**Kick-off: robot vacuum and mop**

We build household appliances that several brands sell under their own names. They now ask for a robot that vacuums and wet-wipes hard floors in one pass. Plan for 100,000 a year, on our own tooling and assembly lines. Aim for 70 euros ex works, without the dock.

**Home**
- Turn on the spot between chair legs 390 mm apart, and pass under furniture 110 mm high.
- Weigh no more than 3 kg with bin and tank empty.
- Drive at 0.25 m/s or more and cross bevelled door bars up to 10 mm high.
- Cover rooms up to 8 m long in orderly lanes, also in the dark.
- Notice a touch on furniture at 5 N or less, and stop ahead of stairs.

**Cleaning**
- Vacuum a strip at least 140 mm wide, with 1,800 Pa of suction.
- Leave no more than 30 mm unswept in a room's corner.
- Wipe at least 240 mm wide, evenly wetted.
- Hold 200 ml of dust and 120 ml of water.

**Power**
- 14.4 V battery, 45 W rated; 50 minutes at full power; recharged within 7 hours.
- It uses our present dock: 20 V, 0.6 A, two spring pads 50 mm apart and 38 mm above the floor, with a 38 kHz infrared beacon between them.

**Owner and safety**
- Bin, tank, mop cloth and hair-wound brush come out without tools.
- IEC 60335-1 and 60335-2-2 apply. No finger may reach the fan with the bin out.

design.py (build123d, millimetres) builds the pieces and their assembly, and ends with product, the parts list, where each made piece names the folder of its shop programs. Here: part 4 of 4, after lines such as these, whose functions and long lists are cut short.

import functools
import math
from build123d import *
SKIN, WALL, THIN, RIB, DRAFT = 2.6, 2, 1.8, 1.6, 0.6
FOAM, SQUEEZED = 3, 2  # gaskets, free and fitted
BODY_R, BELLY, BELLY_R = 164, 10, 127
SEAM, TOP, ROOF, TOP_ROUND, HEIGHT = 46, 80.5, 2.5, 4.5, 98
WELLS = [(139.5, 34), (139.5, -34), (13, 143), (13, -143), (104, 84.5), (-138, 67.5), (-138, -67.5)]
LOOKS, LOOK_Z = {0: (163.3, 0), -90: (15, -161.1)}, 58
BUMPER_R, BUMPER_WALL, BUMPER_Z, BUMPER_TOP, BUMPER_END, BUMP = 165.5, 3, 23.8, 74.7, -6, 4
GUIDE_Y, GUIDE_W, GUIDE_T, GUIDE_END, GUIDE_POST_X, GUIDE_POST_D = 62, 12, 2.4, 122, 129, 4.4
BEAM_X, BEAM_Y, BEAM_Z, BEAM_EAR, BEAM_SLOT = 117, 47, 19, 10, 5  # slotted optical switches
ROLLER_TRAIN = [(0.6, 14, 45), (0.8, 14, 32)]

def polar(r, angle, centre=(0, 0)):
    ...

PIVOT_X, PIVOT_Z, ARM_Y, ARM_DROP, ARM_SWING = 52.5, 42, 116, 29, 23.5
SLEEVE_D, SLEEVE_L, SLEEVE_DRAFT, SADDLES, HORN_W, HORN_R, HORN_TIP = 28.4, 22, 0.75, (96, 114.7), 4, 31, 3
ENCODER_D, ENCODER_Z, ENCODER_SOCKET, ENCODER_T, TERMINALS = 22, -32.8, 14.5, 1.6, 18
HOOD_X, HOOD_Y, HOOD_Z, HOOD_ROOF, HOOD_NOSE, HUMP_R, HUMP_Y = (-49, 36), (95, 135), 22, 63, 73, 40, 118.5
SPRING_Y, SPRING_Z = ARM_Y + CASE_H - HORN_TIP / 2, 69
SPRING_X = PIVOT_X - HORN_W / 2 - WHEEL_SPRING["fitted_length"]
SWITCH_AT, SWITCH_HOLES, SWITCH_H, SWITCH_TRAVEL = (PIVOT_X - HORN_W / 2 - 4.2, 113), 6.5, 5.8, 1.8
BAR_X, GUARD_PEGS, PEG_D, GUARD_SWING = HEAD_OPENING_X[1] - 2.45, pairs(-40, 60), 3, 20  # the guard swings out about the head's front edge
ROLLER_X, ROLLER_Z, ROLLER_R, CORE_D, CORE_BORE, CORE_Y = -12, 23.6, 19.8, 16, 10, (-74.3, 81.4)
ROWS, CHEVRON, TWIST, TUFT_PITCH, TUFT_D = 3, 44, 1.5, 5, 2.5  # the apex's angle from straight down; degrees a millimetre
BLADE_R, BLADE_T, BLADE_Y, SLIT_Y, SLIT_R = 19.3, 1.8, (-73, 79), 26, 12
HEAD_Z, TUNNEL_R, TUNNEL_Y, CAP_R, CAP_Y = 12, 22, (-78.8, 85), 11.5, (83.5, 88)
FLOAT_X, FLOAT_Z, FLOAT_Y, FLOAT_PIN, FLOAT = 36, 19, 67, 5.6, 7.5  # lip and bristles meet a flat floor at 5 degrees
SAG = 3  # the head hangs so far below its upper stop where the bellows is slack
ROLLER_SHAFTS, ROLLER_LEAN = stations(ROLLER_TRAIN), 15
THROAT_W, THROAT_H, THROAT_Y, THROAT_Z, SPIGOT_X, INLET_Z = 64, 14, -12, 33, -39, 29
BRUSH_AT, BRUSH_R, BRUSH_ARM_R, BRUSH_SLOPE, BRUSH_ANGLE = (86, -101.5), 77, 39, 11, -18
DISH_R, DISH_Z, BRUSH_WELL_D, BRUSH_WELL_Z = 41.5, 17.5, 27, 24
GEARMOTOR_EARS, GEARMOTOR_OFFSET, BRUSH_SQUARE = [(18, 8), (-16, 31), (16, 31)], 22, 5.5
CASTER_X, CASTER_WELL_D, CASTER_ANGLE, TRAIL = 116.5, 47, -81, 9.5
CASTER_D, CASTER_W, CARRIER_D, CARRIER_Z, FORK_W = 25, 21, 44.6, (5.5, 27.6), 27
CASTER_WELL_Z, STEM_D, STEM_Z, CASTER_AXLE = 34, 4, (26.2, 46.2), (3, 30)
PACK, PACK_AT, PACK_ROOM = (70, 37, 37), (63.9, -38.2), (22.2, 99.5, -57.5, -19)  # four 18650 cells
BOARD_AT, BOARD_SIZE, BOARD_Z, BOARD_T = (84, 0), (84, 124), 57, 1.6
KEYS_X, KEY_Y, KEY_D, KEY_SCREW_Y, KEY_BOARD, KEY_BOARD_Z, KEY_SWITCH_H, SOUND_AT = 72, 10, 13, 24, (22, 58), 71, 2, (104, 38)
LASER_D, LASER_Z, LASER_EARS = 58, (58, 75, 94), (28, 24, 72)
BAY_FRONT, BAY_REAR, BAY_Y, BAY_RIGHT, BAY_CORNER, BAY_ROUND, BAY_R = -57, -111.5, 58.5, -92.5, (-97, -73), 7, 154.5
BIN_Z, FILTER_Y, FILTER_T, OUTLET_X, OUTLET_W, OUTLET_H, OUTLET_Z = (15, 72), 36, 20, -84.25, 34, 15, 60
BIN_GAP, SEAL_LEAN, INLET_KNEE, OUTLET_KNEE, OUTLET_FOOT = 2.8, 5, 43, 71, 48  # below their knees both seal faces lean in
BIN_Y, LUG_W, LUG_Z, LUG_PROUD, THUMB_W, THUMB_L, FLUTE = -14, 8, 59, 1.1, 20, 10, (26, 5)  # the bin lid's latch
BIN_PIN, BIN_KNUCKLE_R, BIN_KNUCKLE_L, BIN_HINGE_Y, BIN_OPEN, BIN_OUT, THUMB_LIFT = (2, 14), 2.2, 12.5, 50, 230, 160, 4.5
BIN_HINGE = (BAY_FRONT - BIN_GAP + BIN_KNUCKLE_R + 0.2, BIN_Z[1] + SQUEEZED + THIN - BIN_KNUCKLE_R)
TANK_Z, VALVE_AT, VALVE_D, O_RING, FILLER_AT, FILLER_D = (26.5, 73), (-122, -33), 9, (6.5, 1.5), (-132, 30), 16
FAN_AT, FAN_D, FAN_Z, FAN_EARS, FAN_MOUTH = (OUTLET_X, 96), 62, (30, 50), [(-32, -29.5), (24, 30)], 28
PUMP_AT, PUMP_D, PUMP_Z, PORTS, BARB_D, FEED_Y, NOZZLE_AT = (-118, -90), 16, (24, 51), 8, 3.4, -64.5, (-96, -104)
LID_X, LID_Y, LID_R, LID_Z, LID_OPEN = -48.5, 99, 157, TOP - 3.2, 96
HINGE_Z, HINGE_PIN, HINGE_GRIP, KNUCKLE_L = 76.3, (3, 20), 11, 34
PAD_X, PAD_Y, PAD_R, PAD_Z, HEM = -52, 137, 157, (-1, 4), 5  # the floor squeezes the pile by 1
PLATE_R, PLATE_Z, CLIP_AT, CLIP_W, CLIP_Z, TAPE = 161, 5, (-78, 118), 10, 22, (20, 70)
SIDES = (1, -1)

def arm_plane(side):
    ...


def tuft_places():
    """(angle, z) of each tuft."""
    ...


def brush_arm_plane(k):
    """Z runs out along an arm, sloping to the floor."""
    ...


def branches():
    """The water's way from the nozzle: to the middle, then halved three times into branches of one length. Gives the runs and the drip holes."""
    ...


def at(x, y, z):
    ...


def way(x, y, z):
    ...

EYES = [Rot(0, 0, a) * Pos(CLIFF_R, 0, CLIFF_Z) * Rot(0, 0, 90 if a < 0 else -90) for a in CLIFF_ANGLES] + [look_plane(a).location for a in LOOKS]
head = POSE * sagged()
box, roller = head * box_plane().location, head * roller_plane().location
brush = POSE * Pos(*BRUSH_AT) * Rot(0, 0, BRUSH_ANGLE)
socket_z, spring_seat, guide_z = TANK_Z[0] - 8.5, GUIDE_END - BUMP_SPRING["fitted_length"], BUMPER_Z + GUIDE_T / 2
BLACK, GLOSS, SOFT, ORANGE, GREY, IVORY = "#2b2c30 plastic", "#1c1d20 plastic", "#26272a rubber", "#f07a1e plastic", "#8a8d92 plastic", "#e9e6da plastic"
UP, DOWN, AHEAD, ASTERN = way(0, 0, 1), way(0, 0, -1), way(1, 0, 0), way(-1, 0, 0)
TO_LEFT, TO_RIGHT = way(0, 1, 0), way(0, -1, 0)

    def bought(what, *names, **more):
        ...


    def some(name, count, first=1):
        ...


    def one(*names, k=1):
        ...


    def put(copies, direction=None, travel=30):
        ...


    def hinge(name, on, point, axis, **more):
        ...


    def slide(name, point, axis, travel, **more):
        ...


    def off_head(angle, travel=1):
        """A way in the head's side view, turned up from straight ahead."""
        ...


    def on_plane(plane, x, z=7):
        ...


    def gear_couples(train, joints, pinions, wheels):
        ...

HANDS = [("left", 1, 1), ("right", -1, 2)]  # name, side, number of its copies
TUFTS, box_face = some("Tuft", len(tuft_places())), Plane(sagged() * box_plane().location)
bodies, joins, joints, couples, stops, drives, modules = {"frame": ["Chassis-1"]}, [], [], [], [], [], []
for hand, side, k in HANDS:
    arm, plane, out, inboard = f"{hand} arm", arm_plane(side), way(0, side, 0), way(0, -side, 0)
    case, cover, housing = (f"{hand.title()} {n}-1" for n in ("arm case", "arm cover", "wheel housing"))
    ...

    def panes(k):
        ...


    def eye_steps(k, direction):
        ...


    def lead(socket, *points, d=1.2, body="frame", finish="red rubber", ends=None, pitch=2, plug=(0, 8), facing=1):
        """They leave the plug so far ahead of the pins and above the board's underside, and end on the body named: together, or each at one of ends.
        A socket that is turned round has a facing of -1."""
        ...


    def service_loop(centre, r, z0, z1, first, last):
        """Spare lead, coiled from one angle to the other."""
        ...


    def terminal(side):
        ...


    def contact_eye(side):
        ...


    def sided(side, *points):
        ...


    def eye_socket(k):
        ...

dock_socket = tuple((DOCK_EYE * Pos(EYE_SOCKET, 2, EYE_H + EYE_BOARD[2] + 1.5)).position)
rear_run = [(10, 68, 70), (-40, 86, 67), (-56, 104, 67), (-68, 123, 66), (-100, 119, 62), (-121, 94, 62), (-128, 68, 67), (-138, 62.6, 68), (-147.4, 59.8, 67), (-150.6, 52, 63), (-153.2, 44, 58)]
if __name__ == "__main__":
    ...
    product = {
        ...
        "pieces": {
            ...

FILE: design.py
            **bought("brushless blower motor with fan and driver, 14.4 V 25 W, 2200 Pa, inlet grille with 4 mm gaps", "Fan housing", material="steel", finish=IVORY, grams=135),
            **bought("brushless blower motor with fan and driver, 14.4 V 25 W, 2200 Pa, inlet grille with 4 mm gaps", "Fan impeller", material="PC", finish=BLACK, grams=12),
            **bought("360 degree laser scanner 5 V 1.5 W with motor", "Laser base", material="ABS", finish=BLACK, grams=105),
            **bought("360 degree laser scanner 5 V 1.5 W with motor", "Laser head", material="ABS", finish=GLOSS, grams=60),
            **bought("lithium-ion battery pack 14.4 V 3000 mAh, four 18650 cells with protection board and thermistor", "Battery pack", material="steel", finish="#2f62b5 plastic", grams=210),
            **bought("diaphragm water pump 5 V 0.6 W with motor", "Pump", material="PP", finish=IVORY, grams=18),
            **bought("detector switch 30 V 0.1 A, makes at 0.8 of 2.5 travel", "Drop switch", material="PBT-GF30", finish=GLOSS, grams=0.6),
            **bought("detector switch 30 V 0.1 A, makes at 0.8 of 2.5 travel", "Switch plunger", material="acetal (POM)", finish=IVORY, grams=0.05),
            **bought("slotted optical switch 3.3 V, slot 5", "Bump switch", material="PC", finish=GLOSS, grams=1),
            **bought("12-pole encoder magnet 12 x 2.5 on a nylon hub for a 2 shaft", "Encoder magnet", material="ferrite", finish="#3a3a3a plastic", grams=1.2),
            **bought("mini-pleat filter element, class E10, 20 deep, with foam edge", "Filter", material="card", finish="white plastic", grams=12),
            **bought("self-closing tank valve, 9 mm, with weld flange", "Tank valve", material="ABS", finish=GREY, grams=1),
            **bought("ORING 6.5x1.5", "Valve O-ring", material="rubber EPDM", finish=SOFT),
            **bought("tank valve socket with funnel and 3 mm barb", "Tank socket", material="acetal (POM)", finish=GREY, grams=2),
            **bought("silicone tube 3 x 5", "Feed tube", "Delivery tube", material="silicone", finish="white rubber", grams=1.5),
            **bought("nylon bristle tuft 2.5", "Tuft", material="PA6", finish="#141414 plastic", grams=0.05),
            **bought("nylon bristle bundle 3", "Side bristles", material="PA6", finish="#141414 plastic", grams=0.3),
            **bought("polyester binding tape 14", "Mop binding", material="fabric", finish="#b9b8b6 fabric", grams=4),
            **bought("self-adhesive hook tape 20", "Hook tape", material="fabric", finish="#202020 fabric", grams=0.7),
        },
        "bodies": bodies | {
            "brush head": [*one("Brush head", "Roller guard", "Scraper lip", "Roller gearcase", "Roller gear cover", "Cover screw", "Roller motor", "Roller bearing outer", "Bearing cap", "Cap bearing outer"),
                           "Gear pin-7", *some("Gearcase screw", 2), *some("Roller motor screw", 2)],
            "roller rotor": one("Roller motor rotor", "Roller pinion"),
            "roller idler": ["Third gear-3"],
            "roller": [*one("Roller core", "Roller gear", "Roller bearing inner", "Roller drive plug", "Roller idle plug", "Roller pin", "Cap bearing inner"), *some("Roller blade", ROWS), *TUFTS],
            "side brush": [*one("Side brush", "Brush shaft", "Brush screw"), *some("Side bristles", 3)],
            "caster swivel": one("Caster carrier", "Caster stem", "Caster axle"),
            "caster roller": ["Caster roller-1"],
            "bumper": [*one("Bumper", "Left bumper strip", "Right bumper strip"), *some("Strip screw", 6), *panes(4), *panes(5), *[c for n in ("holder", "board", "screw") for c in some(f"Sensor {n}", 2, 4)]],
            "fan": ["Fan impeller-1"],
            "laser": ["Laser head-1"],
            "lid": ["Lid-1", *some("Hinge pin", 2)],
            "dust bin": [*one("Dust bin", "Inlet gasket", "Outlet gasket", "Inlet flap", "Filter screen", "Filter"), *some("Bin hinge pin", 2)],
            "bin lid": one("Bin lid", "Lid gasket"),
            "water tank": one("Water tank", "Tank lid", "Tank plug", "Tank valve", "Valve O-ring"),
            "mop pad": one("Mop pad", "Mop binding"),
        },
        "joins": joins + [
            *[[c, "Lid-1", "press"] for c in some("Hinge pin", 2)],
            *[[c, "Top shell-1", "press"] for c in some("Lid grommet", 2)],
            *[[c, "Dust bin-1", "press"] for c in some("Bin hinge pin", 2)],
            *[[c, f"Sensor holder-{k}", "glue"] for k in range(1, len(EYES) + 2) for c in panes(k)],
            *[[c, "Roller core-1", "press"] for c in TUFTS],  # each tuft is driven in with a wire staple
            *[[c, "Roller core-1", "overmould"] for c in some("Roller blade", ROWS)],
            *[["Side brush-1", c, "overmould"] for c in some("Side bristles", 3)],
            *[[c, "Mop plate-1", "glue"] for c in some("Hook tape", 3)],
            *[[f"{a}-1", f"{b}-1", how] for a, b, how in [
                ("Roller motor rotor", "Roller pinion", "press"), ("Roller gearcase", "Roller bearing outer", "press"), ("Roller gear", "Roller bearing inner", "press"),
                ("Roller drive plug", "Roller core", "glue"), ("Roller idle plug", "Roller core", "glue"),
                ("Roller pin", "Roller idle plug", "press"), ("Roller pin", "Cap bearing inner", "press"), ("Bearing cap", "Cap bearing outer", "press"),
                ("Roller guard", "Brush head", "snap"), ("Scraper lip", "Roller guard", "overmould"), ("Caster stem", "Caster carrier", "press"), ("Caster axle", "Caster carrier", "snap"),
                ("Felt seal", "Chassis", "glue"), ("Exhaust foam", "Fan housing", "glue"), ("Fan duct", "Fan housing", "press"),
                ("Feed tube", "Pump", "press"), ("Feed tube", "Tank socket", "press"), ("Delivery tube", "Pump", "press"), ("Delivery tube", "Chassis", "press"),
                ("Lid gasket", "Bin lid", "glue"), ("Inlet gasket", "Dust bin", "glue"), ("Outlet gasket", "Dust bin", "glue"),
                ("Inlet flap", "Dust bin", "glue"),  # along its top only: the rest swings open in the air stream
                ("Tank lid", "Water tank", "weld"), ("Tank plug", "Tank lid", "press"), ("Tank valve", "Water tank", "weld"),
                ("Mop plate", "Chassis", "snap"), ("Channel film", "Mop plate", "glue"), ("Nozzle gasket", "Channel film", "glue"), ("Mop binding", "Mop pad", "sew")]],
        ],
        "joints": joints + [
            hinge("brush head", "frame", (FLOAT_X, 0, FLOAT_Z), (0, -1, 0), range=[-SAG, FLOAT - SAG], holds_by="load"),  # it floats on the floor by its weight
            *[hinge(n, "brush head", on_plane(box_face, x), (0, 1, 0)) for n, x in zip(("roller rotor", "roller idler", "roller"), ROLLER_SHAFTS)],
            hinge("side brush", "frame", (*BRUSH_AT, BRUSH_WELL_Z + 6), (0, 0, 1), after={"right arm": ARM_SWING}),
            hinge("caster swivel", "frame", (CASTER_X, 0, CASTER_WELL_Z + 6), (0, 0, 1)),
            hinge("caster roller", "caster swivel", (*polar(TRAIL, CASTER_ANGLE, (CASTER_X, 0)), CASTER_D / 2), (*polar(1, CASTER_ANGLE + 90), 0)),
            slide("bumper", (GUIDE_POST_X, 0, guide_z), (-1, 0, 0), BUMP),
            hinge("fan", "frame", (*FAN_AT, FAN_Z[0]), (0, 0, 1)),
            hinge("laser", "frame", (0, 0, LASER_Z[1]), (0, 0, 1)),
            hinge("lid", "frame", (LID_X, 0, HINGE_Z), (0, 1, 0), range=[0, LID_OPEN], lifted=True, holds_by=["Lid grommet-1", "Lid-1"]),
            slide("dust bin", (OUTLET_X, 0, SEAM), (0, 0, 1), BIN_OUT, comes_out=True, lifted=True, after={"lid": LID_OPEN}, holds_by=["Inlet gasket-1", "Suction duct-1"]),
            hinge("bin lid", "dust bin", (BIN_HINGE[0], BIN_Y, BIN_HINGE[1]), (0, 1, 0), range=[0, BIN_OPEN], lifted=True, after={"lid": LID_OPEN, "dust bin": BIN_OUT, "bin latch": THUMB_LIFT}, holds_by=["Bin lid-1", "Dust bin-1"]),
            slide("water tank", (*VALVE_AT, SEAM), (0, 0, 1), 60, comes_out=True, lifted=True, after={"lid": LID_OPEN}, holds_by=["Valve O-ring-1", "Tank socket-1"]),
            slide("mop pad", (-100, 0, PAD_Z[1]), (0, 0, -1), 20, comes_out=True, holds_by=["Hook tape-1", "Mop pad-1"]),  # hook and loop
        ],
        "stops": stops + [*[{"joint": "brush head", "at": a, "between": ["Brush head-1", "Chassis-1"]} for a in (-SAG, FLOAT - SAG)],
                          *[{"joint": "bumper", "at": a, "between": ["Bumper-1", "Chassis-1"]} for a in (0, BUMP)],
                          {"joint": "lid", "at": LID_OPEN, "between": ["Lid-1", "Top shell-1"]},
                          {"joint": "bin lid", "at": BIN_OPEN, "between": ["Bin lid-1", "Dust bin-1"]}],
        "couples": couples + gear_couples(ROLLER_TRAIN, ["roller rotor", "roller idler", "roller"], ["Roller pinion-1", "Third gear-3"], ["Third gear-3", "Roller gear-1"]),
        "followers": [{"joint": f"{hand} drop switch", "between": [f"Switch plunger-{k}", f"{hand.title()} arm case-1"], "toward": 1} for hand, _, k in HANDS],
        "limbs": [*[{"name": f"{name} key", "of": "Keypad-1", "box": [[-7.5, side * KEY_Y - 7.5, KEY_BOARD_Z + BOARD_T + 1.5], [7.5, side * KEY_Y + 7.5, TOP + 1]],
                     "at": at(KEYS_X - 7.5, side * KEY_Y, TOP - ROOF), "axis": way(0, 1, 0), "range": [0, 4]} for name, side in (("power", 1), ("home", -1))],  # the keys go straight down on their webs
                  {"name": "bin latch", "of": "Bin lid-1", "box": [[BAY_REAR, BIN_Y - THUMB_W, LUG_Z - THUMB_L - 1], [BAY_REAR + BIN_GAP + 1, BIN_Y + THUMB_W, BIN_Z[1] + SQUEEZED - 0.1]],
                   "at": at(BAY_REAR + BIN_GAP - 0.8, BIN_Y, BIN_Z[1] + SQUEEZED), "axis": way(0, 1, 0), "range": [0, THUMB_LIFT]}],
        "bends": [["Suction duct-1", "Brush head-1"]],  # its collar grips the spigot and goes with it
        "springs": [*[{"copy": f"Wheel spring-{k}", "from": ["frame", at(SPRING_X, side * SPRING_Y, SPRING_Z)], "to": [f"{hand} arm", at(PIVOT_X - HORN_W / 2, side * SPRING_Y, SPRING_Z)]} for hand, side, k in HANDS],
                    *[{"copy": f"Bumper spring-{k}", "from": ["frame", at(spring_seat, side * GUIDE_Y, guide_z)], "to": ["bumper", at(GUIDE_END, side * GUIDE_Y, guide_z)]} for _, side, k in HANDS]],
        "drives": drives + [
            {"joint": "roller", "by": ["Roller motor-1", "Roller motor rotor-1"], "rated": 0.06, "peak": 0.2, "speed": 7800},  # 10 mN m at 9,500 rpm, through 7.35:1 at 85%
            {"joint": "side brush", "by": ["Brush gearmotor-1", "Brush shaft-1"], "rated": 0.04, "peak": 0.15, "speed": 960},
            {"joint": "fan", "by": ["Fan housing-1", "Fan impeller-1"], "rated": 0.012, "peak": 0.02, "speed": 90000},
            {"joint": "laser", "by": ["Laser base-1", "Laser head-1"], "rated": 0.005, "peak": 0.015, "speed": 1800}],
        # Rails: VBAT 14.4 V from the pack through the 5 A fuse F1; VSYS, 3 A running, from VBAT through the power switch Q7; +5V 1 A from buck U5; +3V3 0.7 A from U6.
        # The power key turns Q7 on, and U1 holds it; when U1 lets go, the pack feeds only the idle charger, some microamperes.
        # DOCK 20 V 0.6 A comes from the two contacts. It feeds U5 through a diode, and the charger U7 with its switch Q4, which starts by itself into a flat pack
        # and holds 0.6 A and 16.8 V within 0.75%; U1 can only stop it, by the pack's thermistor or when the current has fallen.
        # Wheel motors (0.7 A peak, pulsed down to 12 V): H-bridges U2 and U3, with their Hall encoders on timer inputs of U1, by the two wheel leads.
        # Roller motor (cut off at 2.4 A by its shunt): Q1; side brush (pulsed down to 12 V, cut off at 0.35 A by its shunt): Q2; pump (5 V, 0.15 A): Q3; each by its own lead, with a flyback diode.
        # Fan (held to 22 W, 1.5 A): VSYS, PWM and tacho by the fan lead. Laser (5 V, 0.3 A): a serial port of the mapping and Wi-Fi module A1 by the laser lead.
        # Cliff, wall and front sensors: analogue inputs of U1. The two dock receivers, bump switches, drop switches and keys: digital inputs, each by its own lead.
        # It has no brakes and no stop button: the power key, a dropped wheel, a stalled wheel or a jammed brush makes U1 switch all drivers off.
        # The battery's lead has 60 to spare, so that its plug follows the pack out of the hatch; those of laser and keys let the top shell stand on edge beside the chassis.
        "cables": [core for pair in [
            lead("battery", (27, -36, 63), (19, -42, 65), (17, -54, 68), (22, -65, 68), (32, -66, 66), (36, -57, 62), (32, -47, 59), d=1.8, pitch=3.96, plug=(-18, 6), facing=-1,
                 ends=[[(PACK_ROOM[0] + 4.5 - side * 1.1, PACK_AT[1] - back, z) for back, z in ((2.4, 56), (0, BELLY + SKIN + PACK[2]))] for side in SIDES]),
            lead("roller motor", (43, -16, 70), (36, -19, 67), (28, -23, 63), (20, -28, 60), d=1.5, pitch=2.5, body="brush head", ends=([(9, -32, 63), terminal(-1)], [(10, -32, 53), terminal(1)])),
            lead("laser", (44, 8, 71), (38, 18, 68), (36, 30, 61), *service_loop((25, 40), 10, 56, 46, 0, 990), (35, 26, 48), (39, 15, 54), (39, 6, 60), (LASER_D / 2 + 5, 0, LASER_Z[0] + 3.5), finish="white rubber"),
            lead("fan", (42, 26, 71), (26, 48, 64), (-10, 64, 59), (-36, 67, 52), (-51, 66, 39), (-60, 69, 26), (*polar(17, -50, FAN_AT), FAN_Z[0] - 5), d=1.5, pitch=2.5),
            lead("pump", (44, -32, 72), (34, -46, 74), (14, -60, 75), (-16, -68, 75), (-42, -87, 66), (-62, -106, 60), (-90, -113, 46), (-107, -104, 40), (*polar(PUMP_D / 2, -52, PUMP_AT), 40)),
            lead("contacts", (38, 44, 72), *rear_run, pitch=2.5, ends=([(-156, 33, 46), contact_eye(-1)], [(-157, 29, 52), (-158.5, 12, 50), (-158.2, -14, 50.5), (-157, -22.5, 45.5), contact_eye(1)])),
            lead("dock sensor", (76, 60, 73), (52, 66, 75), *[(x, y, z - 2) for x, y, z in rear_run], (-156, 31, 55.5), (-156.8, 21, 56), (-153.8, 13, 54), (-152, 10, 49.5), dock_socket, finish="yellow rubber"),
            *[lead(f"{hand} wheel", *sided(side, (55, 62, 72), (50, 68, 68), (46, 73, 58)), arm_plane(side).from_local_coords((0, side * ENCODER_SOCKET, ENCODER_Z - ENCODER_T)), d=1.6, body=f"{hand} arm", finish="blue rubber") for hand, side, _ in HANDS],
            *[lead(f"{hand} drop", *sided(side, (70, 64, 72), (62, 85, 70), (50, 99, 67), (SWITCH_AT[0], SWITCH_AT[1] - 6.4, HOOD_ROOF + 3)), d=1, pitch=1.5, finish="white rubber") for hand, side, _ in HANDS],
            lead("side brush", (82, -61, 71), (84, -70, 70), pitch=2.5, ends=[[(BRUSH_AT[0] + side * 8, BRUSH_AT[1] + GEARMOTOR_OFFSET, BRUSH_WELL_Z + WALL + 33)] for side in SIDES]),
            *[lead(f"{hand} cliff", *sided(side, (95, 64, 72), (90, 95, 66), (77, 118, 50), (71, 127, 36)), eye_socket(k), finish="yellow rubber") for hand, side, k in HANDS],
            lead("front cliff", (126, -19, 71), (139, -14, 62), (145, -9.5, 42), eye_socket(0), finish="yellow rubber"),
            lead("front sensor", (126, 20, 72), (136, 19, 66), (145, 12, 59), eye_socket(3), body="bumper", finish="yellow rubber"),
            lead("wall sensor", (111, -64, 72), (113, -82, 71), (100, -103, 70), (79, -123.5, 68), (54, -136.5, 67), (32, -141, 63), (25.5, -147, 59), eye_socket(4), body="bumper", finish="yellow rubber"),
            *[lead(f"{hand} bump", *sided(side, (125, 39, 71), (130, 44, 60), (124, 48, 44)), d=1, finish="white rubber",
                   ends=[[(BEAM_X, side * BEAM_Y - tower * (BEAM_SLOT / 2 + 2), BEAM_Z + z) for z in (15, 10)] for tower in SIDES]) for hand, side, _ in HANDS],
            lead("keys", (111, 49, 71), (114, 37, 72), *service_loop((102, 22), 12, 72, 66, 0, -810), (90, 8, 65), (80, 4, 63), (KEYS_X + 2, 1, 65.5), (KEYS_X, 0, KEY_BOARD_Z), finish="white rubber"),
        ] for core in pair],
        "order": [
            put("Chassis-1"),
            *[s for k in (1, 2, 3) for s in eye_steps(k, UP)],
            put(some("Charging contact", 2), UP),
            {"group": "dock eye", "steps": [put("Sensor holder-6"), put(panes(6), ASTERN), put("Dock board-1", AHEAD), put("Sensor screw-6", AHEAD)]}, put("@dock eye", UP),
            put("Caster carrier-1", DOWN, 40), put("Caster stem-1", UP, 45),
            {"group": "caster", "steps": [put("Caster roller-1"), put("Caster axle-1", way(*polar(1, CASTER_ANGLE + 90), 0), 45)]}, put("@caster", DOWN),
            put("Trim weight-1", UP), put(some("Trim screw", 2), UP),
            put(some("Bump switch", 2), UP, 50), put(some("Switch screw", 2), UP, 50),
            *modules, put(["@left module"], UP, 95), put(["@right module"], UP, 95),
            {"group": "roller drive", "steps": [put("Roller gearcase-1"), put(one("Roller motor", "Roller motor rotor"), TO_LEFT), put(some("Roller motor screw", 2), TO_RIGHT), put("Roller pinion-1", TO_RIGHT),
                                                put(["Gear pin-7"], TO_RIGHT), put(one("Roller bearing inner", "Roller bearing outer"), TO_RIGHT), put("Third gear-3", TO_RIGHT), put("Roller gear-1", TO_RIGHT),
                                                put("Roller gear cover-1", TO_RIGHT), put("Cover screw-1", TO_RIGHT)]},
            {"group": "head", "steps": [put("Brush head-1"), put("@roller drive", TO_RIGHT, 65), put(some("Gearcase screw", 2), TO_RIGHT), put("Suction duct-1", off_head(180), 45)]},
            put("@head", UP, 70),
            put(one("Left wheel housing", "Right wheel housing"), UP, 60), put(some("Housing screw", 6), UP, 70),
            *[put(one("Drop switch", "Switch plunger", k=k), UP) for k in (1, 2)], put(some("Drop switch screw", 2), UP), put(some("Wheel spring", 2), UP),
            put(one("Brush gearmotor", "Brush shaft"), UP, 70), put(some("Gearmotor screw", 3), UP, 60),
            put(some("Rubber mount", 2), UP, 60),
            {"group": "blower", "steps": [put(one("Fan housing", "Fan impeller")), put("Exhaust foam-1", ASTERN)]},
            put("@blower", UP, 60), put(some("Fan spacer", 2), UP, 60), put(some("Rubber mount", 2, 3), UP, 60), put(some("Fan washer", 2), UP, 60), put(some("Fan screw", 2), UP, 60), put("Fan duct-1", UP),
            put(one("Tank socket", "Pump"), UP, 60), put(one("Socket screw", "Pump screw"), UP, 60), put(one("Feed tube", "Delivery tube"), UP, 60),
            {"group": "bumper", "steps": [put("Bumper-1"), *[s for k, a in enumerate(LOOKS, 4) for s in eye_steps(k, way(*polar(-1, a), 0))]]},
            put("@bumper", UP, 60), put(some("Bumper spring", 2), UP, 60),
            put("Left bumper strip-1", DOWN), put("Right bumper strip-1", DOWN), put(some("Strip screw", 6), DOWN),
            put("Main board-1", UP), put(some("Board screw", 4), UP),
            {"group": "bin", "steps": [put("Dust bin-1"), {"put": ["Inlet flap-1"], "path": [way(-8, 0, 0), way(0, 0, 55)]}, put("Filter screen-1", UP, 60), put("Filter-1", UP, 60),
                                       put("Inlet gasket-1", AHEAD), put("Outlet gasket-1", TO_LEFT), {"group": "bin lid", "steps": [put("Bin lid-1"), put("Lid gasket-1", DOWN)]}, put("@bin lid", UP),
                                       put("Bin hinge pin-1", TO_LEFT, 20), put("Bin hinge pin-2", TO_RIGHT, 20)]},
            {"group": "tank", "steps": [put("Water tank-1"), put("Tank valve-1", DOWN), put("Valve O-ring-1", DOWN), put("Tank lid-1", UP), put("Tank plug-1", UP)]},
            put("@bin", UP, 70), put("@tank", UP, 60),
            {"group": "top", "steps": [put("Top shell-1"), put("Turret cap-1", UP), put(some("Turret screw", 4), DOWN, 45), put(one("Laser base", "Laser head"), DOWN, 55), put(some("Laser screw", 4), DOWN, 40),
                                       put("Keypad-1", DOWN, 40), put("Key board-1", DOWN, 40), put(some("Key board screw", 2), DOWN, 40), put(some("Lid grommet", 2), UP), put("Lid-1", UP),
                                       *[{"put": [f"Hinge pin-{k}"], "path": [way(0, (HINGE_GRIP + 6) * side, 0), way(0, 0, -40)]} for _, side, k in HANDS]]},
            put("@top", UP, 45), put(some("Shell screw", len(WELLS)), DOWN, 70),
            put("Battery pack-1", DOWN, 50), {"put": ["Battery hatch-1"], "path": [way(-1.6, 0, 0), way(0, 0, -30)]}, put("Hatch screw-1", DOWN),
            {"group": "roller", "steps": [put("Roller core-1"),
                                          *[put(b, list((roller * Rot(0, 0, (k + 0.5) * 360 / ROWS + TWIST * BLADE_Y[1] / 2)).x_axis.direction)) for k, b in enumerate(some("Roller blade", ROWS))],
                                          *[put([c for c, t in zip(TUFTS, tuft_places()) if t[0] == a], list((roller * Rot(0, 0, a)).x_axis.direction), 20) for a in sorted({t[0] for t in tuft_places()})],
                                          put("Roller drive plug-1", TO_RIGHT), put("Roller idle plug-1", TO_LEFT), put("Roller pin-1", TO_LEFT),
                                          {"group": "cap", "steps": [put("Bearing cap-1"), put(one("Cap bearing inner", "Cap bearing outer"), TO_RIGHT)]}, put("@cap", TO_LEFT)]},
            {"put": ["@roller"], "path": [way(0, 4.2, 0), off_head(270, 50)]},
            {"group": "guard", "steps": [put("Roller guard-1"), put("Scraper lip-1", off_head(270))]},
            {**put("@guard", off_head(240)), "turn": {"at": list((head * Pos(BAR_X, 0, HEAD_Z)).position), "axis": way(0, -1, 0), "angle": GUARD_SWING}},
            put("Felt seal-1", DOWN),
            {"group": "brush", "steps": [put("Side brush-1"), *[put(b, list((brush * brush_arm_plane(k).location).z_axis.direction)) for k, b in enumerate(some("Side bristles", 3))]]},
            put("@brush", DOWN), put("Brush screw-1", DOWN),
            {"group": "mop plate", "steps": [put("Mop plate-1"), put(some("Hook tape", 3), DOWN), put("Channel film-1", UP), put("Nozzle gasket-1", UP)]}, put("@mop plate", DOWN),
            {"group": "mop", "steps": [put("Mop pad-1"), {"put": ["Mop binding-1"], "in_place": "wound"}]}, put("@mop", DOWN),
        ],
        "show": [
            {"move": {"left arm": ARM_SWING, "right arm": ARM_SWING, "brush head": 5 - SAG, "caster swivel": -99, "laser": 360}, "seconds": 1},
            {"move": {"left wheel": 540, "right wheel": 540, "caster roller": 1555, "roller": 1440, "side brush": 720, "fan": 2880, "laser": 1440}, "seconds": 2.2, "steady": True},
            {"move": {"bumper": BUMP, "roller": 1700, "side brush": 850, "fan": 3400, "laser": 1640}, "seconds": 0.4},
            {"move": {"bumper": 0, "left wheel": 270, "right wheel": 810, "caster swivel": -9, "caster roller": 2390, "roller": 2880, "side brush": 1440, "fan": 5760, "laser": 2520}, "seconds": 1.6},
            {"move": {"left arm": 0, "right arm": 0, "brush head": 0, "caster swivel": 0}, "seconds": 0.8},
        ],
        "spec": {"size": [330, 331, None], "grams": 2700, "volts": 14.4, "watts": 45,
                 "flows": [{"of": "air", "in": at(ROLLER_X - 15, THROAT_Y, INLET_Z), "out": at(FAN_AT[0] - 32, FAN_AT[1] - 12, FAN_Z[0] + 10)},
                           {"of": "water", "in": at(*VALVE_AT, TANK_Z[0] + 6), "out": at(*branches()[1][0], PLATE_Z)}]},
    }
